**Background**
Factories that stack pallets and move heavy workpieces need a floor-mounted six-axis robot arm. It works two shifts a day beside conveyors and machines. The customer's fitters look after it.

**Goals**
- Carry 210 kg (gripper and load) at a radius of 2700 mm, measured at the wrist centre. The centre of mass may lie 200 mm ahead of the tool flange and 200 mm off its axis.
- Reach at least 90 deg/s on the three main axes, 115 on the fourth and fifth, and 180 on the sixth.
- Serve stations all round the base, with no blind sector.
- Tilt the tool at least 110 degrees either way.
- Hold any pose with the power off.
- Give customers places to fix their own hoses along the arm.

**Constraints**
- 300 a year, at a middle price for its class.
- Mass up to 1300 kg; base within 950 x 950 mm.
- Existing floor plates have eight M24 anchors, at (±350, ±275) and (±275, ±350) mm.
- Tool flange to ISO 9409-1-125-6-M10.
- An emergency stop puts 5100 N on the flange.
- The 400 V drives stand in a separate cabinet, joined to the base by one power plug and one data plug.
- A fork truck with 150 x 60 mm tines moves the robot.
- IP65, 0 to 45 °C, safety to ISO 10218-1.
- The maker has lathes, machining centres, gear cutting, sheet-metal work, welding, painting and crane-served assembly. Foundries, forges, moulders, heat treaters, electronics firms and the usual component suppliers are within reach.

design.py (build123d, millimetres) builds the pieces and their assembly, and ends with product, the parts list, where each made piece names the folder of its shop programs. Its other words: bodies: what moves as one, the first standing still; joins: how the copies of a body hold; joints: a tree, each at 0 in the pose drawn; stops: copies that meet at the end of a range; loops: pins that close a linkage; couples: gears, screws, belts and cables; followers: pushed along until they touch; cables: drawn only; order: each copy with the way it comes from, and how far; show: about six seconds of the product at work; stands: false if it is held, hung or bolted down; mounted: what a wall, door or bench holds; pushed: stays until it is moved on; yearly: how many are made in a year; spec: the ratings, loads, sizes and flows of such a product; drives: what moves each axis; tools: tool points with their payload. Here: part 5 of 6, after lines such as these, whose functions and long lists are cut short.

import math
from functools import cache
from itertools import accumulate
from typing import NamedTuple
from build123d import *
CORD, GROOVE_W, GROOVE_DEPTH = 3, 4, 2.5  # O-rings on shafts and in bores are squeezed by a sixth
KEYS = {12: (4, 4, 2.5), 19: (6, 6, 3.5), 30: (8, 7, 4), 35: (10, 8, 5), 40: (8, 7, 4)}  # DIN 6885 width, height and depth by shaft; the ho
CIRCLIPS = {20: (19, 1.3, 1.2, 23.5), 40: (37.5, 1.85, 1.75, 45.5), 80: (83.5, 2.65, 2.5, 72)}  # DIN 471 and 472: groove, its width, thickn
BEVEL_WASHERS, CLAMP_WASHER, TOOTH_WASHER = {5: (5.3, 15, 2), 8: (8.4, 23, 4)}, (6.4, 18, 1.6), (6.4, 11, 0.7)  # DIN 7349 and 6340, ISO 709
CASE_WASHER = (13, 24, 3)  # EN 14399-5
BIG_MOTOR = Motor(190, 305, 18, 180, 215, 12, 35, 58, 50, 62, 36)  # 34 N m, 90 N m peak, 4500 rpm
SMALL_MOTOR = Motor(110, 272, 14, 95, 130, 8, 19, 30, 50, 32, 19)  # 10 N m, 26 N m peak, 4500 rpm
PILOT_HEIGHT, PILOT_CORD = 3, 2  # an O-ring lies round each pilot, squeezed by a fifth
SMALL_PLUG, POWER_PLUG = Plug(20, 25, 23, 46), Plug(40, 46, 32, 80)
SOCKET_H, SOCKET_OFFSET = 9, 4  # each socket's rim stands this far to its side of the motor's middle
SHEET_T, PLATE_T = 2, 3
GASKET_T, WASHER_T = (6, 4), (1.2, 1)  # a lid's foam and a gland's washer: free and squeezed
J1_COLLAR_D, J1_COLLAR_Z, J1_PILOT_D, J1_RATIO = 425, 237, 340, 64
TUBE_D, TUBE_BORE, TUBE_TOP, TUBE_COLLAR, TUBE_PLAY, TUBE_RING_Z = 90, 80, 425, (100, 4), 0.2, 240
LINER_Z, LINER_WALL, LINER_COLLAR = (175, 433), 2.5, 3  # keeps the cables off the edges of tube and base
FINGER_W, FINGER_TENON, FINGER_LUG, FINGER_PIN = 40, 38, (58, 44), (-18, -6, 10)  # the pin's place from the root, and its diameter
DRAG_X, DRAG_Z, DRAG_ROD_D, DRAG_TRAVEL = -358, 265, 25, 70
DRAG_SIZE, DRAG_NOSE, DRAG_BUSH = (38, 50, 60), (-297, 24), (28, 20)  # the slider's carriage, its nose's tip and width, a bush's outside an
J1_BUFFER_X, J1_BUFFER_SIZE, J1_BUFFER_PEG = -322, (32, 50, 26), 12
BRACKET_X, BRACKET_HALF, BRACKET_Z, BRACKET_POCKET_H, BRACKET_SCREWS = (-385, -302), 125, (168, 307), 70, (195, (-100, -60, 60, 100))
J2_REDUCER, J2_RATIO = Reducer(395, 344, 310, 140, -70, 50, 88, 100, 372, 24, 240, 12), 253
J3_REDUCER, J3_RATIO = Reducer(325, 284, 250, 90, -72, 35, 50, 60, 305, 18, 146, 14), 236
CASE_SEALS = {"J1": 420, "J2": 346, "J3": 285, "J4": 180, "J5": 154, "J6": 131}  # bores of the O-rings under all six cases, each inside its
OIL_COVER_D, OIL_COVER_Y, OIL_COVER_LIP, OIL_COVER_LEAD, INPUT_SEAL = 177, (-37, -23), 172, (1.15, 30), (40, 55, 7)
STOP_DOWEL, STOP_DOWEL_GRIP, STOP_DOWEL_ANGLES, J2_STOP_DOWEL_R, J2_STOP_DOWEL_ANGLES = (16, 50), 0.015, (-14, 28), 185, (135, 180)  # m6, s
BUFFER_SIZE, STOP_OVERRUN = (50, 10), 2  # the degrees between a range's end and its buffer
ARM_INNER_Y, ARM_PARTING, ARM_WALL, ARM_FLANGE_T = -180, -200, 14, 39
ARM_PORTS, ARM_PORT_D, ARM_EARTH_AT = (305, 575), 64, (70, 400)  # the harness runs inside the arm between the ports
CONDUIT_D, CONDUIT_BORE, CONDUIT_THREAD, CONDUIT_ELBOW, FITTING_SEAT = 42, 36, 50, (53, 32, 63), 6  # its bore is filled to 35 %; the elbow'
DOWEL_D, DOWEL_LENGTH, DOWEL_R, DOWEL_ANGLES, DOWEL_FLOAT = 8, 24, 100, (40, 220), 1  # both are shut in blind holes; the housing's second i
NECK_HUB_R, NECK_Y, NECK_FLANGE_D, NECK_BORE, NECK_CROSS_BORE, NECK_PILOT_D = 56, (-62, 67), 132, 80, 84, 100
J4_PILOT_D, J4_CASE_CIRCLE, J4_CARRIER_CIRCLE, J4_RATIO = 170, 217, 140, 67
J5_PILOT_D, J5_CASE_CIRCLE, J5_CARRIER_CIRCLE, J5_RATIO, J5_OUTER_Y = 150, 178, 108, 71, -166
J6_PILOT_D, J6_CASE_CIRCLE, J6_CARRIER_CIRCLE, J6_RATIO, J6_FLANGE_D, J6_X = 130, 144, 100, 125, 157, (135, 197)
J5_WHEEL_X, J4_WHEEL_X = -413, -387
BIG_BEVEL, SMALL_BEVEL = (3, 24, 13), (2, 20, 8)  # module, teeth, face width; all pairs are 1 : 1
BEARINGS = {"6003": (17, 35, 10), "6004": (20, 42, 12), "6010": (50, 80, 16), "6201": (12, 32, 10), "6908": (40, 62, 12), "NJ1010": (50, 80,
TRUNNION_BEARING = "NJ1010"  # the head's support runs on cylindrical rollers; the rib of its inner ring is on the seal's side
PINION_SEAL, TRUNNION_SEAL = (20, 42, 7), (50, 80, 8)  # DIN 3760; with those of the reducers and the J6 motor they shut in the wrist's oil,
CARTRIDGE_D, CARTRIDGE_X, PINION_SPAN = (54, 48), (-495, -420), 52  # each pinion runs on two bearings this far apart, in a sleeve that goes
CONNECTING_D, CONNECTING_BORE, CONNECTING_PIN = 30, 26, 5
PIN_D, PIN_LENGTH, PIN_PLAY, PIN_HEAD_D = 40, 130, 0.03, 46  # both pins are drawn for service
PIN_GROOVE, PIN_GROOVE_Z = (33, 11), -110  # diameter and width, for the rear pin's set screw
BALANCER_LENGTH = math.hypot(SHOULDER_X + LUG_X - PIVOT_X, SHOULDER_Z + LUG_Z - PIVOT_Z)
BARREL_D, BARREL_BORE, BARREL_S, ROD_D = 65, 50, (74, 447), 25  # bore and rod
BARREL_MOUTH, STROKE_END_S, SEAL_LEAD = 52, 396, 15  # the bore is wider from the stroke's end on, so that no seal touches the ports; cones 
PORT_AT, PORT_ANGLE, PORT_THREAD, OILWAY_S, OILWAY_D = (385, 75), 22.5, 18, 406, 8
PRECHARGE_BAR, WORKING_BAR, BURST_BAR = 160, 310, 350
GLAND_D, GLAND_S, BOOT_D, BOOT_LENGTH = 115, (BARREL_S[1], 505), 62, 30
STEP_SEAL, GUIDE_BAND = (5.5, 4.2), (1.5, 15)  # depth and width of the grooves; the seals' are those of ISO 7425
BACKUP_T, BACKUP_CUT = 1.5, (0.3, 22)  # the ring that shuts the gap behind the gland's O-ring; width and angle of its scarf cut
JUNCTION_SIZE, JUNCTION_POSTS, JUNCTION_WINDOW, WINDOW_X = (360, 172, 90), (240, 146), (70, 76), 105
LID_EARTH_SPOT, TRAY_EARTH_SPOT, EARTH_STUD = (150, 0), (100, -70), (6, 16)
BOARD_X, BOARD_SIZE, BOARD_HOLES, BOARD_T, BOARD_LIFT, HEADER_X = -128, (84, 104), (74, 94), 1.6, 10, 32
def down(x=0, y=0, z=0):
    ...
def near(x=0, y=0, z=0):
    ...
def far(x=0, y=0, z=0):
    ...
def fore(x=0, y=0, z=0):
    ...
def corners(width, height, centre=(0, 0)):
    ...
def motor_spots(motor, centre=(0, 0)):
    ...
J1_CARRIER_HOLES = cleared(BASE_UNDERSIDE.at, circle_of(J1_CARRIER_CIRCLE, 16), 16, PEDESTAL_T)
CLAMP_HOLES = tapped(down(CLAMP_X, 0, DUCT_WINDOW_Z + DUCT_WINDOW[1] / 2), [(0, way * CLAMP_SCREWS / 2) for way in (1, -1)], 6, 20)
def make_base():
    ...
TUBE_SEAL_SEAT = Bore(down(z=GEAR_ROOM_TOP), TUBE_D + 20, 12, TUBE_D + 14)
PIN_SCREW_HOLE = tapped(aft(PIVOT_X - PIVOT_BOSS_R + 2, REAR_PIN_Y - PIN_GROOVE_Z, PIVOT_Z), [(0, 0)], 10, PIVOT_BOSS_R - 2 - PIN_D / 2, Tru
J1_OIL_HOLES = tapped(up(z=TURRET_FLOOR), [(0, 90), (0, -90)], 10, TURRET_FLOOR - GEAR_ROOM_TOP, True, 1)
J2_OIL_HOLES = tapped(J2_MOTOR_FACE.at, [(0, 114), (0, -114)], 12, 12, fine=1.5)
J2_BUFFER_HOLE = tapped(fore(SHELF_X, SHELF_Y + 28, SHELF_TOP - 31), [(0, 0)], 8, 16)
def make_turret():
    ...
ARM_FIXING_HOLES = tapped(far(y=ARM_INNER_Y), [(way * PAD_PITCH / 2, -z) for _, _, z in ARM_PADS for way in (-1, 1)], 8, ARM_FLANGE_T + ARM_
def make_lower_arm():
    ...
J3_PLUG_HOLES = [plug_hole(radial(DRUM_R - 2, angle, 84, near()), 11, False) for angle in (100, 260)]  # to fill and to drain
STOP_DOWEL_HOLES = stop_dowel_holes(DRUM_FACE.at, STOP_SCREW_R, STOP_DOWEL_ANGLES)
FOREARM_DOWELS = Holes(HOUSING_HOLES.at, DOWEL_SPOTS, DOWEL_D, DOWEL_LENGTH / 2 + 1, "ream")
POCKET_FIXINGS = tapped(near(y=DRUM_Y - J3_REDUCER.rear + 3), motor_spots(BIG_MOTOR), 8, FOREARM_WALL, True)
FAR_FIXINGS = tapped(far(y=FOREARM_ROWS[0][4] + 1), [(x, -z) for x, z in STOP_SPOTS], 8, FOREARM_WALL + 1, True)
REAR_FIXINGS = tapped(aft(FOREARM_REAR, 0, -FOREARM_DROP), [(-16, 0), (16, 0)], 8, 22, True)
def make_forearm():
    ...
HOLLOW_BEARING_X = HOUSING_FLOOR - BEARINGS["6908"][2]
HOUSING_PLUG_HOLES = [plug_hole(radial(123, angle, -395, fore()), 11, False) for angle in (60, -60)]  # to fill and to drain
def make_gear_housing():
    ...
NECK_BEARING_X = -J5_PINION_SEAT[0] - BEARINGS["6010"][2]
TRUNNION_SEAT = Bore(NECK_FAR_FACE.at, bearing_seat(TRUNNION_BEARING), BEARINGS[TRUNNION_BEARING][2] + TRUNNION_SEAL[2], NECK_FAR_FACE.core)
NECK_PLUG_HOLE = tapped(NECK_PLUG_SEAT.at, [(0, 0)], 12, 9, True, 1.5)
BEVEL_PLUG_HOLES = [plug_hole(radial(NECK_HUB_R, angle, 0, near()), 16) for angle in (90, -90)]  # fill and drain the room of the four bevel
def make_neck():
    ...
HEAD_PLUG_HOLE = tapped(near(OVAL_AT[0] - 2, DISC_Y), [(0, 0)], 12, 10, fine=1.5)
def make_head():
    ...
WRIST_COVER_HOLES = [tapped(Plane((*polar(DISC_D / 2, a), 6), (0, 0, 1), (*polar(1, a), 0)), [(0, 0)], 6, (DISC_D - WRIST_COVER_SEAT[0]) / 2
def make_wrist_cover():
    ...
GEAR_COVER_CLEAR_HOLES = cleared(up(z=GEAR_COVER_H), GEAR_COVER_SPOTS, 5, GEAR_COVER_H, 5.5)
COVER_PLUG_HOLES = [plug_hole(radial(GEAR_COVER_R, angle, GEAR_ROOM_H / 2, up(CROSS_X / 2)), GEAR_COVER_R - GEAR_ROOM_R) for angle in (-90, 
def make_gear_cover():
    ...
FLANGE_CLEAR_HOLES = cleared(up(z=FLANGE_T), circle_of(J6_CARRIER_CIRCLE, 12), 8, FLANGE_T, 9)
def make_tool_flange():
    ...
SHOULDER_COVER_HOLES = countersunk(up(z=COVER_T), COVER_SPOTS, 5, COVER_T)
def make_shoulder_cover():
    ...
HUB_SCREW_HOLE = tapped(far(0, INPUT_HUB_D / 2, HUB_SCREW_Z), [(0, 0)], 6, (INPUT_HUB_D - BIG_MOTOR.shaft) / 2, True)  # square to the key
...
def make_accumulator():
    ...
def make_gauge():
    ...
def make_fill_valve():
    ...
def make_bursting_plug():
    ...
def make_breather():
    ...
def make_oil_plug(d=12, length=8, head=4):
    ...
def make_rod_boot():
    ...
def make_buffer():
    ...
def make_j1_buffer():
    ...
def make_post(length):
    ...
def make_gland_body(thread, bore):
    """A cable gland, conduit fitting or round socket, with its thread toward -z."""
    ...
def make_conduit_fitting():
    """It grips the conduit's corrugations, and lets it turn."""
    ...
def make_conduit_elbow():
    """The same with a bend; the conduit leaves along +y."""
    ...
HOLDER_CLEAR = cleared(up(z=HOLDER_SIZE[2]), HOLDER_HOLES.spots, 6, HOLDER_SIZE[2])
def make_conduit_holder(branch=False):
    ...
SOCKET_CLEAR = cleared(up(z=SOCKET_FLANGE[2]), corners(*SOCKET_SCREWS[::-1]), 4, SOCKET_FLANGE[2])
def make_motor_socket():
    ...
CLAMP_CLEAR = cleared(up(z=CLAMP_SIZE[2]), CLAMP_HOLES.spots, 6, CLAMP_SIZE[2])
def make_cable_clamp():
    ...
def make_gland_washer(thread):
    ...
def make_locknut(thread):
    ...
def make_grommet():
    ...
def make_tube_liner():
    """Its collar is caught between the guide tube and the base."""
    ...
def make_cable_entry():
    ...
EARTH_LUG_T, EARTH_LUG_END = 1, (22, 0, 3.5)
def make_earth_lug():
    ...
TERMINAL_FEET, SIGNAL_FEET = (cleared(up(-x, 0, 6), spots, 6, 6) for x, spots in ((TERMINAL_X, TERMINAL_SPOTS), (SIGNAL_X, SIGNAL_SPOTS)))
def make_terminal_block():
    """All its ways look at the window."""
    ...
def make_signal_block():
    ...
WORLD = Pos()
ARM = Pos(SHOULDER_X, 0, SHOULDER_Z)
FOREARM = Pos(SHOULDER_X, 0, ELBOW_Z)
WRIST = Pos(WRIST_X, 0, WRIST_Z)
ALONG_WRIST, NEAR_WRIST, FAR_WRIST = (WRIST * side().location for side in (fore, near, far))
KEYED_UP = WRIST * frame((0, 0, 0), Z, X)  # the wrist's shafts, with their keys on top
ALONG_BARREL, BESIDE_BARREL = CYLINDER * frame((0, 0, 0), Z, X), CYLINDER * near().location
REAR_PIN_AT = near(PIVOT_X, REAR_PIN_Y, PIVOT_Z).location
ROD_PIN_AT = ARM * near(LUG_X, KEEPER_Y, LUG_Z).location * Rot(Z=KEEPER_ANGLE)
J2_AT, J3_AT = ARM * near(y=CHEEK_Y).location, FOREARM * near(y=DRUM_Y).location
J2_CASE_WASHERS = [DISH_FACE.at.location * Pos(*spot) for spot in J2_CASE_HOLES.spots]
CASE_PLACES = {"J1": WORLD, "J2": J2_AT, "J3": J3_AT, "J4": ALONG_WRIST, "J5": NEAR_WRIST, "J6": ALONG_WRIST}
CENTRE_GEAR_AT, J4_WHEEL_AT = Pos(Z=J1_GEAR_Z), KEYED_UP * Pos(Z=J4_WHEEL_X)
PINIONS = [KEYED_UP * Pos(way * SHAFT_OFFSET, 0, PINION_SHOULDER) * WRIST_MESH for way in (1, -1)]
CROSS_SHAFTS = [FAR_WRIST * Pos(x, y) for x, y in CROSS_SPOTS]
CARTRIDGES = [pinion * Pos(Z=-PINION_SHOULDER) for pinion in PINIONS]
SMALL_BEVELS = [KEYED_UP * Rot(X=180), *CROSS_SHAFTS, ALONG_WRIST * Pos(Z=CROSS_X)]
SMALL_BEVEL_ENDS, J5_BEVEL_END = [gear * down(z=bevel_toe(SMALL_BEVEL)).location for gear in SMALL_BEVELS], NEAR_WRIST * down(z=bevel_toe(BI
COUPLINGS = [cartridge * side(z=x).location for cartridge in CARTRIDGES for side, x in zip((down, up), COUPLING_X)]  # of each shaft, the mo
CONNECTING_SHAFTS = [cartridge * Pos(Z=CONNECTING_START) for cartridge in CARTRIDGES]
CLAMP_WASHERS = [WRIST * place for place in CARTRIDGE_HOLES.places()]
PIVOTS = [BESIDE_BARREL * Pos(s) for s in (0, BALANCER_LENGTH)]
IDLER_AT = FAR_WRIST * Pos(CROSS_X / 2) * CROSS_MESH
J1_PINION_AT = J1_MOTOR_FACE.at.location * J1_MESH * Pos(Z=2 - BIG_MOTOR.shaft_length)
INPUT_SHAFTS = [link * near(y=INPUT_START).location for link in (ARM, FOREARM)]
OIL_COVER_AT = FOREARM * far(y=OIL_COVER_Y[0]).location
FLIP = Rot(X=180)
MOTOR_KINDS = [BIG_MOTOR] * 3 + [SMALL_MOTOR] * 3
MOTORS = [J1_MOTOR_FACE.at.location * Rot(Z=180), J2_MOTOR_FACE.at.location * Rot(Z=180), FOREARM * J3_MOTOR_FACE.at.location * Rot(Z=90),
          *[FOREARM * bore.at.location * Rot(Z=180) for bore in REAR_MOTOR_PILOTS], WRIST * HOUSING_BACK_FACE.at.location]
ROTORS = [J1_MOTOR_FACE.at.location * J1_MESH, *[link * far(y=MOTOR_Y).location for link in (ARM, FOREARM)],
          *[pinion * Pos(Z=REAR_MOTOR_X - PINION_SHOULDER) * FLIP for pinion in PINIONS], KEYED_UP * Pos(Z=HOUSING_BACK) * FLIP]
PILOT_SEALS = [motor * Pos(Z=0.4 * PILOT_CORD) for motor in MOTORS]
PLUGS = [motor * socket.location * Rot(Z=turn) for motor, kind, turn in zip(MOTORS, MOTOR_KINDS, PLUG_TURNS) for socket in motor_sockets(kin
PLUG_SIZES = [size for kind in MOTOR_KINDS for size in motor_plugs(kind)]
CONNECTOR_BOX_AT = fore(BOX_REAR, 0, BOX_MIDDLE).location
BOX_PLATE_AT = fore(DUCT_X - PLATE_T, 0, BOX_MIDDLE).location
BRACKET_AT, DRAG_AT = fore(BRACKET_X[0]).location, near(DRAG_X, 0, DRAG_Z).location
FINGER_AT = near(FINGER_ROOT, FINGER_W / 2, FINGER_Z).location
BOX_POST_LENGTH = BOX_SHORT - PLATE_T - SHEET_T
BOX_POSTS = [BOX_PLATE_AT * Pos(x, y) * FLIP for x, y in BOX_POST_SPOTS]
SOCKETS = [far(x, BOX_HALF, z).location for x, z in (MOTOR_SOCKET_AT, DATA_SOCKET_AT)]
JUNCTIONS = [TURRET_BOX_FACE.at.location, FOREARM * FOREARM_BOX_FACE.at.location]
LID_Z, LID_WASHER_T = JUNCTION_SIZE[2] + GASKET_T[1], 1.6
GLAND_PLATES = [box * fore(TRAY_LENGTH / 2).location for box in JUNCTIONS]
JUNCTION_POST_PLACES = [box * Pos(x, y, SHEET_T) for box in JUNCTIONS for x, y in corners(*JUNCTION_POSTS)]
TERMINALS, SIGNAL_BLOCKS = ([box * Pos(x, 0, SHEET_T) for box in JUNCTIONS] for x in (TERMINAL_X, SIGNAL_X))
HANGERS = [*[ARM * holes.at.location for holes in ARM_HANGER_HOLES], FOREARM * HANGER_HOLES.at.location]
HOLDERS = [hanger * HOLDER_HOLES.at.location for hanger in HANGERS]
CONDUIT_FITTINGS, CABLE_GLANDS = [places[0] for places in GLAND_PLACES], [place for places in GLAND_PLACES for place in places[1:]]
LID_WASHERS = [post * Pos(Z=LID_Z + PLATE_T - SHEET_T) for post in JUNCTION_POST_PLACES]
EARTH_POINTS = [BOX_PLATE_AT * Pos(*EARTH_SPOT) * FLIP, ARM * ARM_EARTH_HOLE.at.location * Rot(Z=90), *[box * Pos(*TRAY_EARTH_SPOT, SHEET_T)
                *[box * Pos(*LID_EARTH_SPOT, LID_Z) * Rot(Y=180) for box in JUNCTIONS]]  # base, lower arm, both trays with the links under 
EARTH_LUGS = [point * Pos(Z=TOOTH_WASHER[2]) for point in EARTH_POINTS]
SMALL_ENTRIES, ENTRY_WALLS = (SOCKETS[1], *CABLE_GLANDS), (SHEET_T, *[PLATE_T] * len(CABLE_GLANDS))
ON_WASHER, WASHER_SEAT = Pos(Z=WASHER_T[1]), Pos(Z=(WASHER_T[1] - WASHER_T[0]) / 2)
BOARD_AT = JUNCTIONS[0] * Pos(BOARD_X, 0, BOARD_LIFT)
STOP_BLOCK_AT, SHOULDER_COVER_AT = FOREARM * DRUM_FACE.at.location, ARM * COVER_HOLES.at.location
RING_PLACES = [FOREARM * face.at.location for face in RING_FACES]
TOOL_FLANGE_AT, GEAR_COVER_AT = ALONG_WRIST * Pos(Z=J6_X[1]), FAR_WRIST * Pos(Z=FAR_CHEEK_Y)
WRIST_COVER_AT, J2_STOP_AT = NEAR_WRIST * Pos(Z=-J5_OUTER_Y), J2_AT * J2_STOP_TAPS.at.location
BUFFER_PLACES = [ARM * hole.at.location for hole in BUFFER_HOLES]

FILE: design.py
STOP_DOWELS = [part * place for part, holes in ((J2_AT, J2_CASE_DOWELS), (FOREARM, STOP_DOWEL_HOLES)) for place in holes.places(-STOP_DOWEL[1] / 2)]
FLUSH_PLUGS = [*[BESIDE_BARREL * thread.at.location for thread in OILWAY_PLUGS], *J1_OIL_HOLES.places(),
               *[part * hole.places(-1.5)[0] for part, holes in ((WRIST, HOUSING_PLUG_HOLES + BEVEL_PLUG_HOLES), (GEAR_COVER_AT, COVER_PLUG_HOLES), (FOREARM, J3_PLUG_HOLES), (WORLD, [J1_DRAIN_HOLE])) for hole in holes]]


def heads(place, holes):
    """Where the screws of a set of holes bear."""
    return [place * spot for spot in holes.places(-holes.recess[1] if holes.recess else 0)]


def motor_screws(indices):
    return [MOTORS[k] * Pos(x, y, MOTOR_KINDS[k].flange) for k in indices for x, y in motor_spots(MOTOR_KINDS[k])]


# Cap screws are of class 12.9 and tightened to torque; the compound that locks and seals every thread isn't drawn
SCREWS = {  # standard, thread, length, places
    "J1 carrier screw": ("ISO4762", 16, 70, heads(WORLD, J1_CARRIER_HOLES)),

    "J1 case screw": ("ISO4762", 12, 90, heads(WORLD, J1_CASE_CLEAR)),
    "Centre gear screw": ("ISO4762", 8, 30, heads(CENTRE_GEAR_AT, CENTRE_GEAR_HOLES)),
    "Hub screw": ("ISO4026", 6, 8, [hub * HUB_SCREW_HOLE.places(8 - HUB_SCREW_HOLE.depth)[0] for hub in (J1_PINION_AT, *INPUT_SHAFTS)]),
    "Large motor screw": ("ISO4762", 12, 35, motor_screws((0, 1, 2))),
    "Small motor screw": ("ISO4762", 8, 30, motor_screws((3, 4, 5))),
    "J2 case screw": ("ISO4762", 12, 130, [washer * Pos(Z=CASE_WASHER[2]) for washer in J2_CASE_WASHERS]),
    "J2 carrier screw": ("ISO4762", 16, 160, heads(J2_AT, carrier_holes(J2_REDUCER))),
    "J3 case screw": ("ISO4762", 12, 60, heads(J3_AT, case_holes(J3_REDUCER))),
    "J3 carrier screw": ("ISO4762", 16, 140, heads(J3_AT, carrier_holes(J3_REDUCER))),
    "Gear housing screw": ("ISO4762", 8, 180, heads(ALONG_WRIST, J4_THROUGH_CLEAR)),
    "Cartridge screw": ("ISO4762", 6, 16, [washer * Pos(Z=CLAMP_WASHER[2]) for washer in CLAMP_WASHERS]),
    "Bevel screw": ("ISO4762", 5, 12, [end * Pos(Z=BEVEL_WASHERS[5][2]) for end in SMALL_BEVEL_ENDS]),
    "J5 bevel screw": ("ISO4762", 8, 16, [J5_BEVEL_END * Pos(Z=BEVEL_WASHERS[8][2])]),
    "J4 case screw": ("ISO4762", 8, 80, heads(ALONG_WRIST, J4_CASE_CLEAR)),
    "J4 carrier screw": ("ISO4762", 10, 80, heads(ALONG_WRIST, J4_CARRIER_CLEAR)),
    "J4 wheel screw": ("ISO4762", 5, 20, heads(J4_WHEEL_AT, J4_WHEEL_HOLES)),
    "J5 case screw": ("ISO4762", 8, 80, heads(NEAR_WRIST, J5_CASE_CLEAR)),
    "J5 carrier screw": ("ISO4762", 10, 100, heads(NEAR_WRIST, J5_CARRIER_CLEAR)),
    "J6 case screw": ("ISO4762", 6, 20, heads(ALONG_WRIST, J6_CASE_CLEAR)),
    "Flange screw": ("ISO4762", 8, 20, heads(TOOL_FLANGE_AT, FLANGE_CLEAR_HOLES)),
    "Sleeve screw": ("ISO4762", 5, 16, [p for shaft in CROSS_SHAFTS for p in heads(shaft, SLEEVE_CLEAR_HOLES)]),
    "Gear cover screw": ("ISO4762", 5, 40, heads(GEAR_COVER_AT, GEAR_COVER_CLEAR_HOLES)),
    "Wrist cover screw": ("ISO4026", 6, 20, [WRIST_COVER_AT * holes.places(20 - holes.depth)[0] for holes in WRIST_COVER_HOLES]),
    "Shoulder cover screw": ("ISO10642", 5, 12, heads(SHOULDER_COVER_AT * Pos(Z=-0.1), SHOULDER_COVER_HOLES)),
    "Pin screw": ("ISO4026", 10, 40, PIN_SCREW_HOLE.places(40 - PIN_SCREW_HOLE.depth - (PIN_D - PIN_GROOVE[0]) / 2)),
    "Rear keeper screw": ("ISO10642", 6, 16, heads(REAR_PIN_AT * Pos(Z=-0.1), KEEPER_HOLES)),
    "Oval keeper screw": ("ISO10642", 6, 16, heads(ROD_PIN_AT * Pos(Z=-0.1), OVAL_KEEPER_HOLES)),
    "Stop block screw": ("ISO4762", 10, 60, heads(STOP_BLOCK_AT, STOP_BLOCK_HOLES)),
    "J2 stop screw": ("ISO4762", 10, 60, heads(J2_STOP_AT, J2_STOP_HOLES)),
    "Bracket screw": ("ISO4762", 16, 90, heads(BRACKET_AT, BRACKET_CLEAR_HOLES)),
    "Stop rod screw": ("ISO4026", 6, 12, [BRACKET_AT * place for place in ROD_SCREW_HOLES.places(12 - ROD_SCREW_HOLES.depth)]),
    "Coupling screw": ("ISO4026", 5, 10, [hub * COUPLING_TAP.places(10 - COUPLING_TAP.depth)[0] for hub in COUPLINGS]),
    "Clamp screw": ("ISO4762", 6, 100, heads(CLAMP_HOLES.at.location, CLAMP_CLEAR)),
    "Socket screw": ("ISO4762", 4, 12, heads(SOCKETS[0], SOCKET_CLEAR)),
    "Cable ring screw": ("ISO4762", 6, 16, [p for ring in RING_PLACES for p in heads(ring, RING_CLEAR_HOLES)]),
    "Blanking screw": ("ISO4026", 8, 10, [link * place for link, holes in ((ARM, ARM_FIXING_HOLES), (FOREARM, FAR_FIXINGS), (FOREARM, REAR_FIXINGS), (FOREARM, POCKET_FIXINGS)) for place in holes.places(-1)]),
    "Box screw": ("ISO7380", 6, 12, [post * Pos(Z=BOX_POST_LENGTH + SHEET_T) for post in BOX_POSTS]),
    "Lid screw": ("ISO7380", 6, 12, [washer * Pos(Z=LID_WASHER_T) for washer in LID_WASHERS]),
    "Earth screw": ("ISO4762", 6, 12, [lug * Pos(Z=EARTH_LUG_T) for lug in EARTH_LUGS[:4]]),
    "Terminal screw": ("ISO4762", 6, 16, [p for power, signal in zip(TERMINALS, SIGNAL_BLOCKS) for p in heads(power, TERMINAL_FEET) + heads(signal, SIGNAL_FEET)]),
    "Conduit bracket screw": ("ISO4762", 8, 20, [p for hanger in HANGERS for p in heads(hanger, HANGER_FOOT_HOLES)]),
    "Holder screw": ("ISO4762", 6, 80, [p for holder in HOLDERS for p in heads(holder, HOLDER_CLEAR)]),
    "Board screw": ("ISO4762", 3, 6, [BOARD_AT * Pos(x, y, BOARD_T) for x, y in corners(*BOARD_HOLES)]),
}
BEARING_PLACES = {
    "6004": [cartridge * Pos(Z=x) for cartridge in CARTRIDGES for x in PINION_BEARING_X],
    "6908": [KEYED_UP * Pos(Z=HOLLOW_BEARING_X)],
    "6010": [KEYED_UP * Pos(Z=NECK_BEARING_X)],
    TRUNNION_BEARING: [FAR_WRIST * Pos(Z=NECK_Y[1] - TRUNNION_SEAT.depth)],
    "6003": [*[shaft * Pos(Z=y) for shaft in CROSS_SHAFTS for y in CROSS_BEARING_Y], KEYED_UP * Pos(Z=INNER_BEARING_X)],
    "6201": [IDLER_AT * Pos(Z=IDLER_BEARING_Y)],
}


def screws(name):
    *size, places = SCREWS[name]
    return [place * make_screw(*size) for place in places]


def rings(number, which):
    return [place * make_bearing_ring(number, which) for place in BEARING_PLACES[number]]


def case_seal(joint):
    return CASE_PLACES[joint] * CASE_FACES[joint].location * Pos(Z=0.4 * PILOT_CORD) * make_o_ring(CASE_SEALS[joint], PILOT_CORD)


def each(places, piece):
    return [place * piece for place in places]


if __name__ == "__main__":
    assembly = Compound(children=[
        WORLD * make_base(),  # Base-1
        Pos(Z=TUBE_Z) * make_guide_tube(),  # Guide tube-1
        Pos(Z=TUBE_RING_Z) * make_o_ring(TUBE_RING_SEAT),  # Tube ring-1
        WORLD * make_tube_liner(),  # Tube liner-1
        CLAMP_HOLES.at.location * make_cable_clamp(),  # Cable clamp-1
        BRACKET_AT * make_stop_bracket(),  # Stop bracket-1
        DRAG_AT * Pos(Z=-BRACKET_HALF) * make_dowel(DRAG_ROD_D - 0.01, 2 * BRACKET_HALF),  # Stop rod-1
        DRAG_AT * make_drag_stop(),  # Drag stop-1
        *each([DRAG_AT * Pos(Z=z) for z in (DRAG_SIZE[2] / 2 - DRAG_BUSH[1], -DRAG_SIZE[2] / 2)], make_ring(DRAG_ROD_D + 0.05, *DRAG_BUSH)),  # Stop bush
        *each([side(J1_BUFFER_X, y, DRAG_Z).location for side, y in ((far, -END_WALL_Y), (near, END_WALL_Y))], make_j1_buffer()),  # J1 buffer
        *each(EARTH_POINTS, make_ring(*TOOTH_WASHER)),  # Tooth washer
        *each(EARTH_LUGS, make_earth_lug()),  # Earth lug
        *each([lug * Pos(Z=EARTH_LUG_T) for lug in EARTH_LUGS[4:]], make_nut(6)),  # Earth nut
        *each([point * Pos(Z=-PLATE_T) for point in EARTH_POINTS[4:]], make_ring(0, *EARTH_STUD)),  # Earth stud
        BOX_PLATE_AT * make_box_plate(),  # Box plate-1
        *each(BOX_POSTS, make_post(BOX_POST_LENGTH)),  # Box post
        CONNECTOR_BOX_AT * make_connector_box(),  # Connector box-1
        SOCKETS[0] * make_motor_socket(),  # Motor socket-1
        *each([SOCKETS[0] * down(x, y, -SHEET_T).location for x, y in SOCKET_CLEAR.spots], make_nut(4)),  # Socket nut
        SOCKETS[1] * ON_WASHER * make_gland_body(20, 0),  # Data socket-1
        WORLD * make_j1_case(),  # J1 case-1
        case_seal("J1"),  # J1 case seal-1
        WORLD * make_j1_carrier(),  # J1 carrier-1
        WORLD * make_j1_input(),  # J1 input-1
        CENTRE_GEAR_AT * make_centre_gear(),  # Centre gear-1
        J1_PINION_AT * make_j1_pinion(),  # J1 pinion-1
        FINGER_AT * make_stop_finger(),  # Stop finger-1
        FINGER_AT * Pos(*FINGER_PIN[:2], -8) * make_dowel(FINGER_PIN[2], FINGER_W + 15),  # Finger pin-1
        WORLD * make_turret(),  # Turret-1
        TUBE_SEAL_SEAT.at.location * Pos(Z=-12) * make_ring(TUBE_D, TUBE_SEAL_SEAT.d, 12),  # Tube seal-1
        J2_BUFFER_HOLE.at.location * make_buffer(),  # J2 buffer-1
        *each(MOTORS[:3], make_motor_housing(BIG_MOTOR)),  # Large motor housing
        *each(MOTORS[:3], make_motor_stator(BIG_MOTOR)),  # Large motor stator
        *each(MOTORS[:3], make_motor_brake(BIG_MOTOR)),  # Large motor brake
        *each(MOTORS[:3], make_motor_resolver(BIG_MOTOR)),  # Large motor resolver
        *each(ROTORS[:3], make_motor_rotor(BIG_MOTOR)),  # Large motor rotor
        *each(MOTORS[3:], make_motor_housing(SMALL_MOTOR)),  # Small motor housing
        *each(MOTORS[3:], make_motor_stator(SMALL_MOTOR)),  # Small motor stator
        *each(MOTORS[3:], make_motor_brake(SMALL_MOTOR)),  # Small motor brake
        *each(MOTORS[3:], make_motor_resolver(SMALL_MOTOR)),  # Small motor resolver
        *each(ROTORS[3:], make_motor_rotor(SMALL_MOTOR)),  # Small motor rotor
        *each([place for place, size in zip(PLUGS, PLUG_SIZES) if size is POWER_PLUG], make_motor_plug(POWER_PLUG)),  # Power plug
        *each([place for place, size in zip(PLUGS, PLUG_SIZES) if size is SMALL_PLUG], make_motor_plug(SMALL_PLUG)),  # Motor plug
        *each(PILOT_SEALS[:3], make_o_ring(BIG_MOTOR.pilot + 2, PILOT_CORD)),  # Large motor seal
        *each(PILOT_SEALS[3:], make_o_ring(SMALL_MOTOR.pilot + 2, PILOT_CORD)),  # Small motor seal
        J2_AT * make_reducer_case(J2_REDUCER),  # J2 case-1
        case_seal("J2"),  # J2 case seal-1
        *each(J2_CASE_WASHERS, make_ring(*CASE_WASHER)),  # J2 case washer
        J2_AT * make_reducer_carrier(J2_REDUCER),  # J2 carrier-1
        J2_AT * Pos(Z=J2_REDUCER.rear) * make_reducer_input(),  # J2 input-1
        INPUT_SHAFTS[0] * make_j2_input_shaft(),  # J2 input shaft-1
        J3_AT * make_reducer_case(J3_REDUCER),  # J3 case-1
        case_seal("J3"),  # J3 case seal-1
        J3_AT * make_reducer_carrier(J3_REDUCER),  # J3 carrier-1
        J3_AT * Pos(Z=J3_REDUCER.rear) * make_reducer_input(),  # J3 input-1
        INPUT_SHAFTS[1] * make_j3_input_shaft(),  # J3 input shaft-1
        OIL_COVER_AT * make_j3_oil_cover(),  # J3 oil cover-1
        OIL_COVER_AT * Pos(Z=OIL_RING_Z) * make_o_ring(OIL_RING_SEAT),  # Oil cover ring-1
        OIL_COVER_AT * Pos(Z=INPUT_SEAL_DEPTH - INPUT_SEAL[2]) * make_ring(*INPUT_SEAL),  # J3 input seal-1
        *each([place * shaft[1].at.location for place, shaft in zip(INPUT_SHAFTS, (J2_INPUT, J3_INPUT))], make_key(J2_INPUT[1])),  # Input key
        ARM * make_lower_arm(),  # Lower arm-1
        SHOULDER_COVER_AT * make_shoulder_cover(),  # Shoulder cover-1
        *each([ARM * far(0, ARM_INNER_Y, z).location for z in ARM_PORTS], make_grommet()),  # Grommet
        *each(BUFFER_PLACES[:2], make_buffer()),  # J3 buffer
        BUFFER_PLACES[2] * make_buffer(),  # J2 rear buffer-1
        *each(STOP_DOWELS, make_dowel(STOP_DOWEL[0] + STOP_DOWEL_GRIP, STOP_DOWEL[1])),  # Stop dowel
        J2_STOP_AT * make_j2_stop_block(),  # J2 stop block-1
        BESIDE_BARREL * make_rear_eye(),  # Rear eye-1
        ALONG_BARREL * make_barrel(),  # Barrel-1
        BESIDE_BARREL * make_manifold(),  # Manifold-1
        ALONG_BARREL * make_gland(),  # Gland-1
        ALONG_BARREL * make_piston(),  # Piston-1
        ALONG_BARREL * make_piston_rod(),  # Piston rod-1
        BESIDE_BARREL * Pos(BALANCER_LENGTH) * Rot(Z=180) * make_rod_eye(),  # Rod eye-1
        ALONG_BARREL * Pos(Z=GLAND_S[1]) * make_rod_boot(),  # Rod boot-1
        ALONG_BARREL * Pos(Z=GLAND_SEAL) * make_o_ring(SEAL_SEAT),  # Bore seal-1
        ALONG_BARREL * Pos(Z=BACKUP_S) * make_backup_ring(),  # Back-up ring-1
        *each([ALONG_BARREL * Pos(Z=s) for s in PISTON_SEALS], make_step_seal(PISTON_SEAL_SEAT, BARREL_BORE)),  # Piston seal
        *each([ALONG_BARREL * Pos(Z=s) for s in ROD_SEALS], make_step_seal(ROD_D, ROD_SEAL_SEAT)),  # Rod seal
        ALONG_BARREL * Pos(Z=GUIDE_S - GUIDE_BAND[1] / 2 + 0.1) * make_guide_band(),  # Guide band-1
        ALONG_BARREL * BREATHER_HOLE.at.location * make_breather(),  # Breather-1
        *each([BESIDE_BARREL * thread.at.location for thread in PORT_THREADS], make_accumulator()),  # Accumulator
        *each(FLUSH_PLUGS, make_oil_plug(10, 8, 0)),  # Oilway plug
        BESIDE_BARREL * GAUGE_THREAD.at.location * make_gauge(),  # Gauge-1
        BESIDE_BARREL * FILL_THREAD.at.location * make_fill_valve(),  # Fill valve-1
        BESIDE_BARREL * BURST_THREAD.at.location * make_bursting_plug(),  # Bursting plug-1
        *each(PIVOTS, make_pivot_ring("inner")),  # Pivot bearing inner

        *each(PIVOTS, make_pivot_ring("outer")),  # Pivot bearing outer
        REAR_PIN_AT * make_rear_pin(),  # Rear pin-1
        ROD_PIN_AT * make_rod_pin(),  # Rod pin-1
        REAR_PIN_AT * make_rear_keeper(),  # Rear keeper-1
        ROD_PIN_AT * make_oval_keeper(),  # Oval keeper-1
        FOREARM * make_forearm(),  # Forearm-1
        STOP_BLOCK_AT * make_stop_block(),  # Stop block-1
        RING_PLACES[0] * make_small_cable_ring(),  # Small cable ring-1
        RING_PLACES[1] * make_large_cable_ring(),  # Large cable ring-1
        *each(CONNECTING_SHAFTS, make_connecting_shaft()),  # Connecting shaft
        *each(COUPLINGS, make_coupling_hub()),  # Coupling hub
        *each(COUPLINGS, make_coupling_spider()),  # Coupling spider
        *each(COUPLINGS, make_coupling_spigot()),  # Coupling spigot
        *each([shaft * hole.places(-CONNECTING_D)[0] for shaft in CONNECTING_SHAFTS for hole in CONNECTING_PIN_HOLES], make_spring_pin(CONNECTING_PIN, CONNECTING_D)),  # Coupling pin
        *each([FOREARM * place for place in FOREARM_DOWELS.places(-DOWEL_LENGTH / 2)], make_dowel(FOREARM_DOWELS.d, DOWEL_LENGTH)),  # Dowel
        WRIST * make_gear_housing(),  # Gear housing-1
        PINIONS[0] * make_j4_pinion(),  # J4 pinion-1
        PINIONS[1] * make_j5_pinion(),  # J5 pinion-1
        *each([pinion * PINION_KEYSEAT.at.location for pinion in PINIONS], make_key(PINION_KEYSEAT)),  # Pinion key
        *each(CARTRIDGES, make_pinion_cartridge()),  # Pinion cartridge
        *each([cartridge * Pos(Z=CARTRIDGE_RING_X) for cartridge in CARTRIDGES], make_o_ring(CARTRIDGE_RING_SEAT)),  # Cartridge ring
        *each([cartridge * Pos(Z=CARTRIDGE_X[0]) for cartridge in CARTRIDGES], make_ring(PINION_SEAL[0], CARTRIDGE_SEAT_D, PINION_SEAL[2])),  # Pinion seal
        *each(BEARING_PLACES["6004"][1::2], make_circlip(20)),  # Pinion circlip
        *each(CLAMP_WASHERS, make_ring(*CLAMP_WASHER)),  # Cartridge washer
        J4_WHEEL_AT * make_j4_wheel(),  # J4 wheel-1
        KEYED_UP * Pos(Z=J5_WHEEL_X) * make_j5_wheel(),  # J5 wheel-1
        ALONG_WRIST * make_j4_case(),  # J4 case-1
        case_seal("J4"),  # J4 case seal-1
        ALONG_WRIST * make_j4_carrier(),  # J4 carrier-1
        KEYED_UP * make_j4_input(),  # J4 input-1
        KEYED_UP * make_hollow_shaft(),  # Hollow shaft-1
        KEYED_UP * make_inner_shaft(),  # Inner shaft-1
        BEARING_PLACES["6908"][0] * make_circlip(40),  # Hollow shaft circlip-1
        BEARING_PLACES["6010"][0] * make_circlip(80),  # Neck circlip-1
        FAR_WRIST * Pos(Z=NECK_Y[1] - TRUNNION_SEAL[2]) * make_ring(*TRUNNION_SEAL),  # Trunnion seal-1
        *each([KEYED_UP * seat.at.location for seat in HOLLOW_KEYSEATS], make_key(HOLLOW_KEYSEATS[0])),  # Hollow shaft key
        *each([KEYED_UP * INNER_KEYSEAT.at.location, *[shaft * CROSS_KEYSEAT.at.location for shaft in CROSS_SHAFTS]], make_key(CROSS_KEYSEAT)),  # Bevel key
        WRIST * make_neck(),  # Neck-1
        KEYED_UP * FLIP * make_j5_bevel_pinion(),  # J5 bevel pinion-1
        NEAR_WRIST * make_j5_bevel_wheel(),  # J5 bevel wheel-1
        *each(SMALL_BEVELS, make_small_bevel()),  # J6 bevel gear
        *each(SMALL_BEVEL_ENDS, make_ring(*BEVEL_WASHERS[5])),  # Bevel washer
        J5_BEVEL_END * make_ring(*BEVEL_WASHERS[8]),  # J5 bevel washer-1
        NEAR_WRIST * make_j5_case(),  # J5 case-1
        case_seal("J5"),  # J5 case seal-1
        NEAR_WRIST * make_j5_carrier(),  # J5 carrier-1
        NEAR_WRIST * make_j5_input(),  # J5 input-1
        WRIST * make_head(),  # Head-1
        WRIST_COVER_AT * make_wrist_cover(),  # Wrist cover-1
        GEAR_COVER_AT * make_gear_cover(),  # Gear cover-1
        *each(CROSS_SHAFTS, make_cross_sleeve()),  # Cross sleeve
        *each([shaft * Pos(Z=SLEEVE_RING_Y) for shaft in CROSS_SHAFTS], make_o_ring(SLEEVE_RING_SEAT)),  # Sleeve ring
        *each(CROSS_SHAFTS, make_cross_gear()),  # Cross gear
        IDLER_AT * make_idler(),  # Idler-1
        IDLER_AT * make_idler_pin(),  # Idler pin-1
        ALONG_WRIST * make_j6_case(),  # J6 case-1
        case_seal("J6"),  # J6 case seal-1
        ALONG_WRIST * make_j6_carrier(),  # J6 carrier-1
        ALONG_WRIST * make_j6_input(),  # J6 input-1
        TOOL_FLANGE_AT * make_tool_flange(),  # Tool flange-1
        *each([*[WRIST * hole.at.location for hole in (NECK_PLUG_HOLE, HEAD_PLUG_HOLE)], *J2_OIL_HOLES.places()], make_oil_plug()),  # Oil plug
        *rings("6004", "inner"),  # Bearing 6004 inner
        *rings("6004", "outer"),  # Bearing 6004 outer
        *rings("6908", "inner"),  # Bearing 6908 inner
        *rings("6908", "outer"),  # Bearing 6908 outer
        *rings("6010", "inner"),  # Bearing 6010 inner
        *rings("6010", "outer"),  # Bearing 6010 outer
        *rings(TRUNNION_BEARING, "inner"),  # Bearing NJ1010 inner
        *rings(TRUNNION_BEARING, "outer"),  # Bearing NJ1010 outer
        *rings("6003", "inner"),  # Bearing 6003 inner
        *rings("6003", "outer"),  # Bearing 6003 outer
        *rings("6201", "inner"),  # Bearing 6201 inner
        *rings("6201", "outer"),  # Bearing 6201 outer
        *each(JUNCTIONS, make_junction_tray()),  # Junction tray
        *each([box * fore(-JUNCTION_SIZE[0] / 2).location for box in JUNCTIONS], make_blank_end()),  # Blank end
        GLAND_PLATES[0] * make_turret_gland_plate(),  # Turret gland plate-1
        GLAND_PLATES[1] * make_forearm_gland_plate(),  # Forearm gland plate-1
        JUNCTIONS[0] * Pos(WINDOW_X) * make_cable_entry(),  # Cable entry-1
        *each(JUNCTION_POST_PLACES, make_post(LID_Z - SHEET_T)),  # Lid post
        *each([box * Pos(Z=LID_Z - GASKET_T[0]) for box in JUNCTIONS], make_lid_gasket()),  # Lid gasket
        *each([box * Pos(Z=LID_Z) for box in JUNCTIONS], make_box_lid()),  # Box lid
        *each(LID_WASHERS, make_ring(6.4, 12, LID_WASHER_T)),  # Lid washer
        *each(TERMINALS, make_terminal_block()),  # Terminal block
        *each(SIGNAL_BLOCKS, make_signal_block()),  # Signal block
        *each([JUNCTIONS[0] * Pos(x, y) for x, y in BOARD_SPOTS], make_ring(3, 4.2, BOARD_LIFT)),  # Standoff
        BOARD_AT * make_resolver_board(),  # Resolver board-1
        CONDUIT_FITTINGS[0] * ON_WASHER * make_conduit_elbow(),  # Conduit elbow-1
        CONDUIT_FITTINGS[1] * ON_WASHER * make_conduit_fitting(),  # Conduit fitting-1
        *each(HANGERS, make_conduit_bracket()),  # Conduit bracket
        HOLDERS[0] * make_conduit_holder(True),  # Branch holder-1
        *each(HOLDERS[1:], make_conduit_holder()),  # Conduit holder
        *each([place * ON_WASHER for place in CABLE_GLANDS], make_gland_body(20, 13)),  # Cable gland
        *each([place * WASHER_SEAT for place in CONDUIT_FITTINGS], make_gland_washer(CONDUIT_THREAD)),  # Large gland washer
        *each([place * WASHER_SEAT for place in SMALL_ENTRIES], make_gland_washer(20)),  # Small gland washer
        *each([place * Pos(Z=-PLATE_T) for place in CONDUIT_FITTINGS], make_locknut(CONDUIT_THREAD)),  # Large locknut
        *each([place * Pos(Z=-wall) for place, wall in zip(SMALL_ENTRIES, ENTRY_WALLS)], make_locknut(20)),  # Small locknut
        *screws("J1 carrier screw"),  # J1 carrier screw
        *screws("J1 case screw"),  # J1 case screw
        *screws("Centre gear screw"),  # Centre gear screw
        *screws("Hub screw"),  # Hub screw
        *screws("Large motor screw"),  # Large motor screw
        *screws("Small motor screw"),  # Small motor screw
        *screws("J2 case screw"),  # J2 case screw
        *screws("J2 carrier screw"),  # J2 carrier screw
        *screws("J3 case screw"),  # J3 case screw
        *screws("J3 carrier screw"),  # J3 carrier screw
        *screws("Gear housing screw"),  # Gear housing screw
        *screws("J4 case screw"),  # J4 case screw
        *screws("J4 carrier screw"),  # J4 carrier screw
        *screws("J4 wheel screw"),  # J4 wheel screw
        *screws("J5 case screw"),  # J5 case screw
        *screws("J5 carrier screw"),  # J5 carrier screw
        *screws("J6 case screw"),  # J6 case screw
        *screws("Flange screw"),  # Flange screw
        *screws("Sleeve screw"),  # Sleeve screw
        *screws("Gear cover screw"),  # Gear cover screw
        *screws("Wrist cover screw"),  # Wrist cover screw
        *screws("Shoulder cover screw"),  # Shoulder cover screw
        *screws("Pin screw"),  # Pin screw
        *screws("Rear keeper screw"),  # Rear keeper screw
        *screws("Oval keeper screw"),  # Oval keeper screw
        *screws("Stop block screw"),  # Stop block screw
        *screws("Cable ring screw"),  # Cable ring screw
        *screws("Blanking screw"),  # Blanking screw
        *screws("Box screw"),  # Box screw
        *screws("Lid screw"),  # Lid screw
        *screws("Earth screw"),  # Earth screw
        *screws("Terminal screw"),  # Terminal screw
        *screws("Board screw"),  # Board screw
        *screws("Cartridge screw"),  # Cartridge screw
        *screws("Bevel screw"),  # Bevel screw
        *screws("J5 bevel screw"),  # J5 bevel screw
        *screws("J2 stop screw"),  # J2 stop screw
        *screws("Bracket screw"),  # Bracket screw
        *screws("Stop rod screw"),  # Stop rod screw
        *screws("Coupling screw"),  # Coupling screw
        *screws("Clamp screw"),  # Clamp screw
        *screws("Socket screw"),  # Socket screw
        *screws("Conduit bracket screw"),  # Conduit bracket screw
        *screws("Holder screw"),  # Holder screw
    ])


# ================================================================ the product
def n(name, *numbers):
    """Copies by number; of screws, all."""
    return [f"{name}-{k}" for k in numbers or range(1, len(SCREWS[name][3]) + 1 if name in SCREWS else 2)]


def ones(*names):
    return [copy for name in names for copy in n(name)]


def span(name, first, last):
    return n(name, *range(first, last + 1))


def motor_copies(k, *parts):
    return [f"{'Large' if k <= 3 else 'Small'} motor {part}-{(k - 1) % 3 + 1}" for part in parts or ("housing", "stator", "brake", "resolver")]


def rotor(k):
    return motor_copies(k, "rotor")


def motor_screw_copies(k):
    first = 4 * ((k - 1) % 3) + 1
    return span("Large motor screw" if k <= 3 else "Small motor screw", first, first + 3)


def plugs(k):
    return n("Power plug", k) + n("Motor plug", k) if k <= 3 else n("Motor plug", 2 * k - 4, 2 * k - 3)


def fixed_motor(k):
    return motor_copies(k) + motor_copies(k, "seal") + motor_screw_copies(k) + plugs(k)


def inner(number, *k):
    return n(f"Bearing {number} inner", *k)


def outer(number, *k):
    return n(f"Bearing {number} outer", *k)


def bearing(number, k=1):
    return inner(number, k) + outer(number, k)


def reducer_copies(joint):
    return ones(f"{joint} case", f"{joint} carrier", f"{joint} input")


def made(name, material, finish):
    return {name: {"folder": name.lower().replace(" ", "_"), "material": material, "finish": finish}}


def bought(name, what, finish, grams=None, material="steel", **more):
    return {name: {"bought": what, "finish": finish, "material": material, **({"grams": grams} if grams else {}), **more}}


def thread(male, d, pitch, start, end):
    return {"male": male, "d": d, "pitch": pitch, "from": [0, 0, start], "to": [0, 0, end]}


def taps(*sets):
    return [{"male": False, "d": h.d, "pitch": h.pitch, "from": list(a.position), "to": list(b.position)} for h in sets for a, b in zip(h.places(), h.places(-h.depth))]


def socket_thread(motor, k):
    face = motor_sockets(motor)[k]
    return [{"male": True, "d": motor_plugs(motor)[k].thread, "pitch": 1, "from": list(face.origin), "to": list(face.offset(SOCKET_H).origin)}]


YELLOW, CHARCOAL, MOTOR_GREY, BLACK_STEEL = "#e6c23c paint", "#3c3c3b paint", "#55534f paint", "blackened steel"
IRON, ALLOY, GEAR_STEEL, SHAFT_STEEL, WELD_STEEL = "ductile iron", "aluminium A356", "case-hardening steel 16MnCr5", "alloy steel 42CrMo4", "structural steel S355"
PLATE_ALLOY, SHEET_ALLOY, SHEET_STEEL = "aluminium 6061-T6", "aluminium 5052-H32", "steel DC01"
MOTOR_NAMES = {"Large": "AC servomotor 400 V 7 kW, 34 N m at 27 A, 90 N m peak at 72 A, 4500 rpm, with shaft seal, 24 V 60 N m brake and resolver",
               "Small": "AC servomotor 400 V 3 kW, 10 N m at 8 A, 26 N m peak at 21 A, 4500 rpm, with shaft seal, 24 V 18 N m brake and resolver"}
# Reducers are named by their torque for 6000 h at full speed. That of J6 is the largest that the nose takes: the wrist's 850 N m is a limit of load,
# at 63 % of what the reducer may carry in starting and stopping, and the mean torque of a cycle must stay under its 540 N m
REDUCERS = {  # name; grams of case, carrier and input; their tapped holes
    "J1": (f"hollow cycloidal reducer 4900 N m, {J1_RATIO} : 1, sealed, with main bearings and drain port", (52000, 58000, 4000), ([J1_DRAIN_HOLE], [J1_CARRIER_TAPS], [J1_HUB_TAPS])),
    "J2": (f"cycloidal reducer 7000 N m, {J2_RATIO} : 1, sealed, with main bearings and floating input pinion", (34000, 67000, 1100), ([case_holes(J2_REDUCER), J2_STOP_TAPS], [], [])),
    "J3": (f"cycloidal reducer 5000 N m, {J3_RATIO} : 1, sealed, with main bearings and floating input pinion", (20000, 36000, 1100), ([], [], [])),
    "J4": (f"hollow cycloidal reducer 1600 N m, {J4_RATIO} : 1, sealed, with main bearings", (10500, 9000, 1200), ([], [], [J4_HUB_TAPS])),
    "J5": (f"cycloidal reducer 1600 N m, 4000 N m in starting and stopping, {J5_RATIO + 1} : 1, sealed, with main bearings", (10500, 8500, 400), ([], [], [J5_INPUT_TAP])),
    "J6": (f"cycloidal reducer 540 N m, 1350 N m in starting and stopping, 2700 N m momentary, {J6_RATIO} : 1, sealed, with main bearings", (2050, 4400, 150), ([], [J6_CARRIER_TAPS], [J6_INPUT_TAP])),
}
J5_BEVELS, J6_BEVELS = (f"zerol mitre gear, module {m}, {z} teeth, hardened and ground, bored to order" for m, z, _ in (BIG_BEVEL, SMALL_BEVEL))
COUPLING_NAME = "backlash-free jaw coupling, size 19, 21 N m, 42 N m peak, with keyed hub and tube spigot"
PIECE_LIST = [
    made("Base", IRON, CHARCOAL), made("Turret", IRON, YELLOW), made("Lower arm", IRON, YELLOW), made("Forearm", ALLOY, YELLOW),
    made("Gear housing", ALLOY, YELLOW), made("Neck", IRON, YELLOW), made("Head", IRON, YELLOW),
    *[made(name, PLATE_ALLOY, YELLOW) for name in ("Wrist cover", "Gear cover", "Small cable ring", "Large cable ring")],
    made("J3 oil cover", PLATE_ALLOY, "aluminium"), made("Shoulder cover", SHEET_ALLOY, YELLOW), made("Box lid", SHEET_ALLOY, YELLOW), made("Tool flange", SHAFT_STEEL, BLACK_STEEL),
    *[made(name, GEAR_STEEL, "steel") for name in ("J1 pinion", "Centre gear", "J4 pinion", "J5 pinion", "J4 wheel", "J5 wheel", "Cross gear", "Idler", "Rear pin", "Rod pin")],
    *[made(name, SHAFT_STEEL, "steel") for name in ("J2 input shaft", "J3 input shaft", "Hollow shaft", "Inner shaft", "Cross sleeve", "Idler pin", "Pinion cartridge")],
    made("Connecting shaft", WELD_STEEL, "steel"), made("Guide tube", WELD_STEEL, "zinc steel"),
    *[made(name, WELD_STEEL, CHARCOAL) for name in ("Rear eye", "Barrel", "Manifold", "Rod eye", "Rear keeper")], made("Gland", IRON, CHARCOAL),
    made("Piston", "phosphor bronze", "bronze"), made("Piston rod", SHAFT_STEEL, "chrome"),
    made("Oval keeper", WELD_STEEL, YELLOW), made("Stop finger", SHAFT_STEEL, YELLOW), made("Stop block", WELD_STEEL, YELLOW),
    made("J2 stop block", WELD_STEEL, YELLOW), made("Conduit bracket", WELD_STEEL, YELLOW), made("Stop bracket", WELD_STEEL, CHARCOAL), made("Drag stop", SHAFT_STEEL, BLACK_STEEL),
    made("Connector box", SHEET_STEEL, CHARCOAL), made("Box plate", SHEET_STEEL, CHARCOAL),
    *[made(name, SHEET_STEEL, YELLOW) for name in ("Junction tray", "Blank end", "Turret gland plate", "Forearm gland plate")],
    made("Lid gasket", "foam", "black rubber"), made("Resolver board", "FR4", "green plastic"),
    *[bought(f"{size} motor {part}", MOTOR_NAMES[size], finish, grams, **more)
      for size, motor, masses in (("Large", BIG_MOTOR, (6000, 12000, 5500, 3500, 1000)), ("Small", SMALL_MOTOR, (1900, 4200, 1900, 1300, 400)))
      for (part, finish, more), grams in zip((("housing", MOTOR_GREY, {}), ("stator", "copper", {}), ("rotor", "steel", {}), ("brake", MOTOR_GREY, {"threads": socket_thread(motor, 0)}),
                                              ("resolver", MOTOR_GREY, {"threads": socket_thread(motor, 1)})), masses)],
    *[bought(name, f"angled circular plug, keyed, with earth contact, 630 V {amps} A", MOTOR_GREY, grams, "zinc", threads=[thread(False, size.thread, 1, 0.5, SOCKET_H)])
      for name, size, amps, grams in (("Motor plug", SMALL_PLUG, 30, 110), ("Power plug", POWER_PLUG, 75, 420))],
    *[bought(f"{joint} {part}", what, finish, grams, **({"threads": taps(*holes)} if holes else {}))
      for joint, (what, masses, tapped_sets) in REDUCERS.items()
      for part, finish, grams, holes in zip(("case", "carrier", "input"), ("steel" if joint == "J3" else YELLOW, YELLOW if joint == "J1" else "steel", "steel"), masses, tapped_sets)],
    bought("J5 bevel pinion", J5_BEVELS, "steel"), bought("J5 bevel wheel", J5_BEVELS, "steel"), bought("J6 bevel gear", J6_BEVELS, "steel"),
    *[bought(f"Bearing {number} {which}", ("cylindrical roller bearing {}" if number == TRUNNION_BEARING else "deep-groove ball bearing {} C3").format(number) + f", open, {bore} x {outside} x {width}", "steel")
      for number, (bore, outside, width) in BEARINGS.items() for which in ("inner", "outer")],
    *[bought(f"Pivot bearing {which}", "spherical plain bearing GE 40 UK-2RS, PTFE-lined, sealed, maintenance-free, 40 x 62 x 28", "steel") for which in ("inner", "outer")],
    bought("Coupling hub", COUPLING_NAME, "aluminium", material=PLATE_ALLOY, threads=taps(COUPLING_TAP)), bought("Coupling spigot", COUPLING_NAME, "aluminium", material=PLATE_ALLOY), bought("Coupling spider", COUPLING_NAME, "green plastic", material="TPU"),
    *[bought(name, f"circlip DIN {standard} {d} x {CIRCLIPS[d][2]}", BLACK_STEEL, material="spring steel", flexible=True) for name, standard, d in (("Pinion circlip", 471, 20), ("Hollow shaft circlip", 471, 40), ("Neck circlip", 472, 80))],
    *[bought(name, what, "zinc steel") for name, what in (("Bevel washer", "heavy washer DIN 7349 M5"), ("J5 bevel washer", "hardened washer DIN 6340 M8"), ("Cartridge washer", "large washer ISO 7093 M6"),
                                                             ("J2 case washer", "hardened washer EN 14399-5 M12"))],
    *[bought(name, "radial shaft seal {} x {} x {} FKM".format(*size), "black rubber", material="rubber FKM") for name, size in (("Pinion seal", PINION_SEAL), ("Trunnion seal", TRUNNION_SEAL), ("J3 input seal", INPUT_SEAL))],
    {name: {"bought": f"ORING {bore:g}x{CORD}", "material": "rubber NBR"} for name, bore in (("Cartridge ring", CARTRIDGE_RING_SEAT), ("Sleeve ring", SLEEVE_RING_SEAT), ("Bore seal", SEAL_SEAT), ("Oil cover ring", OIL_RING_SEAT))},
    *[bought(name, f"parallel key DIN 6885 A {KEYS[seat.d][0]} x {KEYS[seat.d][1]} x {seat.length}", "steel")
      for name, seat in (("Input key", J2_INPUT[1]), ("Pinion key", PINION_KEYSEAT), ("Hollow shaft key", HOLLOW_KEYSEATS[0]), ("Bevel key", CROSS_KEYSEAT))],
    bought("Tube seal", "radial shaft seal 90 x 110 x 12 FKM", "black rubber", 60, "rubber FKM"),
    *[bought(name, f"{name.lower()} ISO 7425, {size} x {STEP_SEAL[1]}, PTFE-bronze step ring on an NBR energiser, 400 bar", "black rubber", material="rubber NBR")
      for name, size in (("Piston seal", f"{BARREL_BORE} x {PISTON_SEAL_SEAT:g}"), ("Rod seal", f"{ROD_D} x {ROD_SEAL_SEAT:g}"))],
    bought("Back-up ring", f"scarf-cut back-up ring ISO 3601-4, {SEAL_SEAT:g} x {BARREL_MOUTH} x {BACKUP_T}, PTFE", "white plastic", material="PTFE", flexible=True),
    bought("Guide band", "split guide band 25 x 28 x 15, PTFE-bronze", "brown plastic", material="PTFE", flexible=True),
    bought("Breather", "membrane breather M10 x 1, IP67, with sealing ring", CHARCOAL, 10, threads=[thread(True, 10, 1, 0, -6)]),
    {f"{size} motor seal": {"bought": f"ORING {motor.pilot + 2}x{PILOT_CORD}", "material": "rubber NBR"} for size, motor in (("Large", BIG_MOTOR), ("Small", SMALL_MOTOR))},
    {f"{joint} case seal": {"bought": f"ORING {bore}x{PILOT_CORD}", "material": "rubber NBR"} for joint, bore in CASE_SEALS.items()},
    {"Tube ring": {"bought": f"ORING {TUBE_RING_SEAT:g}x{CORD}", "material": "rubber NBR"}, "Lid washer": {"bought": "NYLON M6"}},
    bought("Rod boot", "rod wiper boot 25 x 62 NBR", "black rubber", 30, "rubber NBR"),
    bought("Accumulator", f"diaphragm accumulator 1 l, {BURST_BAR} bar, nitrogen {PRECHARGE_BAR} bar, M18 x 1.5 with sealing ring", CHARCOAL, 2600, threads=[thread(True, PORT_THREAD, 1.5, 0, -11)]),

    bought("Gauge", "pressure gauge 0 to 400 bar, bottom entry, M12 x 1.5 with sealing ring", "chrome", 110, threads=[thread(True, 12, 1.5, 0, -10)]),
    bought("Fill valve", "filling coupling 400 bar, M12 x 1.5 with sealing ring and cap", BLACK_STEEL, 50, threads=[thread(True, 12, 1.5, 0, -10)]),
    bought("Bursting plug", f"bursting disc plug {BURST_BAR} bar, type-tested, M12 x 1.5 with sealing ring", BLACK_STEEL, 30, threads=[thread(True, 12, 1.5, 0, -10)]),
    bought("Oilway plug", "socket plug DIN 906 M10 x 1", BLACK_STEEL, threads=[thread(True, 10, 1, 0, -8)]),
    bought("Oil plug", "magnetic oil plug M12 x 1.5 with sealing ring", YELLOW, threads=[thread(True, 12, 1.5, 0, -8)]),
    *[bought(name, "polyurethane buffer {} x {} with M8 stud".format(*BUFFER_SIZE), "#d8b24a plastic", 45, "TPU", threads=[thread(True, 8, 1.25, 0, -13)]) for name in ("J2 buffer", "J2 rear buffer", "J3 buffer")],
    bought("Stop dowel", "hardened dowel pin ISO 8734 {} x {}".format(*STOP_DOWEL), "steel"),
    bought("J1 buffer", "polyurethane buffer block {} x {} x {} with a push-in peg".format(*J1_BUFFER_SIZE), "black plastic", material="TPU"),
    bought("Stop bush", "wrapped plain bush ISO 3547, PTFE-lined, {} x {} x {}".format(DRAG_ROD_D, *DRAG_BUSH), "bronze", material="phosphor bronze"),
    bought("Stop rod", f"hardened and ground shaft {DRAG_ROD_D} h6 x {2 * BRACKET_HALF}", "chrome"),
    bought("Tube liner", f"cable protection sleeve {TUBE_BORE} x {LINER_WALL} with collar, polyethylene", "black plastic", material="HDPE"),
    bought("Cable clamp", "stacking cable clamp for 28, 17 and 8 mm, with rubber inserts", "black plastic", 140, "PA6"),
    bought("Tooth washer", "serrated lock washer DIN 6798 A M6", "zinc steel"),
    bought("Motor socket", "rectangular panel socket, size 24 B, keyed, IP65, with gasket: earth contact, 9 of 690 V 40 A (100 A for 2 s), 9 of 25 A, 12 for brakes", "grey paint", 480, "zinc"),
    {"Earth stud": {"bought": "STUD M{}x{}".format(*EARTH_STUD)}, "Earth nut": {"bought": "ISO4032 M6"}, "Socket nut": {"bought": "ISO4032 M4"}},
    {"Finger pin": {"bought": f"ISO2338 {FINGER_PIN[2]}x{FINGER_W + 15}"}},
    bought("Coupling pin", f"slotted spring pin ISO 8752 {CONNECTING_PIN} x {CONNECTING_D}", BLACK_STEEL, material="spring steel"),
    bought("Grommet", f"conduit grommet {ARM_PORT_D} x {CONDUIT_D + 4} EPDM", "black rubber", 50, "rubber EPDM"),
    bought("Cable entry", "split cable entry grommet with strain relief, for a {} x {} window, EPDM".format(*JUNCTION_WINDOW), "black rubber", 90, "rubber EPDM"),
    bought("Earth lug", "crimp ring terminal M6, 4 mm2", "zinc steel", material="copper"),
    *[bought(name, f"hexagon spacer M6 x {length}, male and female", "zinc steel", threads=[thread(True, 6, 1, 0, -12), thread(False, 6, 1, length, length - 14)]) for name, length in (("Box post", BOX_POST_LENGTH), ("Lid post", LID_Z - SHEET_T))],
    *[bought(name, what, finish, grams, material, threads=[thread(True, d, 1.5, 0, -9)]) for name, what, finish, grams, material, d in (
        ("Data socket", "circular panel socket M20, keyed, 12 contacts", "zinc steel", 50, "zinc", 20),
        ("Conduit fitting", f"swivelling conduit fitting M{CONDUIT_THREAD} x 1.5 with cable grip, nickel-plated brass, IP66", "chrome", 320, "brass", CONDUIT_THREAD),
        ("Conduit elbow", f"swivelling 90 degree conduit fitting M{CONDUIT_THREAD} x 1.5 with cable grip, nickel-plated brass, IP66", "chrome", 620, "brass", CONDUIT_THREAD),
        ("Cable gland", "cable gland M20 x 1.5, 7 to 13 mm, IP68", "black plastic", 12, "PA6", 20))],
    *[bought(name, f"locknut M{d} x 1.5", "zinc steel", material="brass", threads=[thread(False, d, 1.5, 0, -5)]) for name, d in (("Large locknut", CONDUIT_THREAD), ("Small locknut", 20))],
    *[bought(name, f"sealing washer M{d} x {WASHER_T[0]} EPDM", "black rubber", material="rubber EPDM") for name, d in (("Large gland washer", CONDUIT_THREAD), ("Small gland washer", 20))],
    *[bought(name, f"split conduit clamp {CONDUIT_D} for robots, with a swivelling insert that locks in the corrugations{more}", "black plastic", 120, "PA6")
      for name, more in (("Conduit holder", ""), ("Branch holder", ", and a sealed branch outlet"))],
    bought("Terminal block", "plug-in distribution block, keyed, 630 V, in and out: 12 poles of 76 A to 10 mm2 and 24 of 24 A to 2.5 mm2, with earth bar", "grey plastic", 620, "PA6"),
    bought("Signal block", "screened signal distributor, 48 poles of 60 V 2 A, with 8 keyed sockets and a ribbon header", "aluminium", 380, PLATE_ALLOY),
    {"Standoff": {"bought": f"STANDOFF M3x{BOARD_LIFT}"}, "Dowel": {"bought": f"ISO2338 {FOREARM_DOWELS.d}x{DOWEL_LENGTH}"}},
    {name: {"bought": f"{standard} M{d}x{length}", "finish": YELLOW if name in ("Shoulder cover screw", "Oval keeper screw", "Wrist cover screw", "Blanking screw") else BLACK_STEEL} for name, (standard, d, length, _) in SCREWS.items()},
]
PIECES = {name: entry for group in PIECE_LIST for name, entry in group.items()}
PIECES["Piston"]["threads"] = taps(PISTON_THREAD)
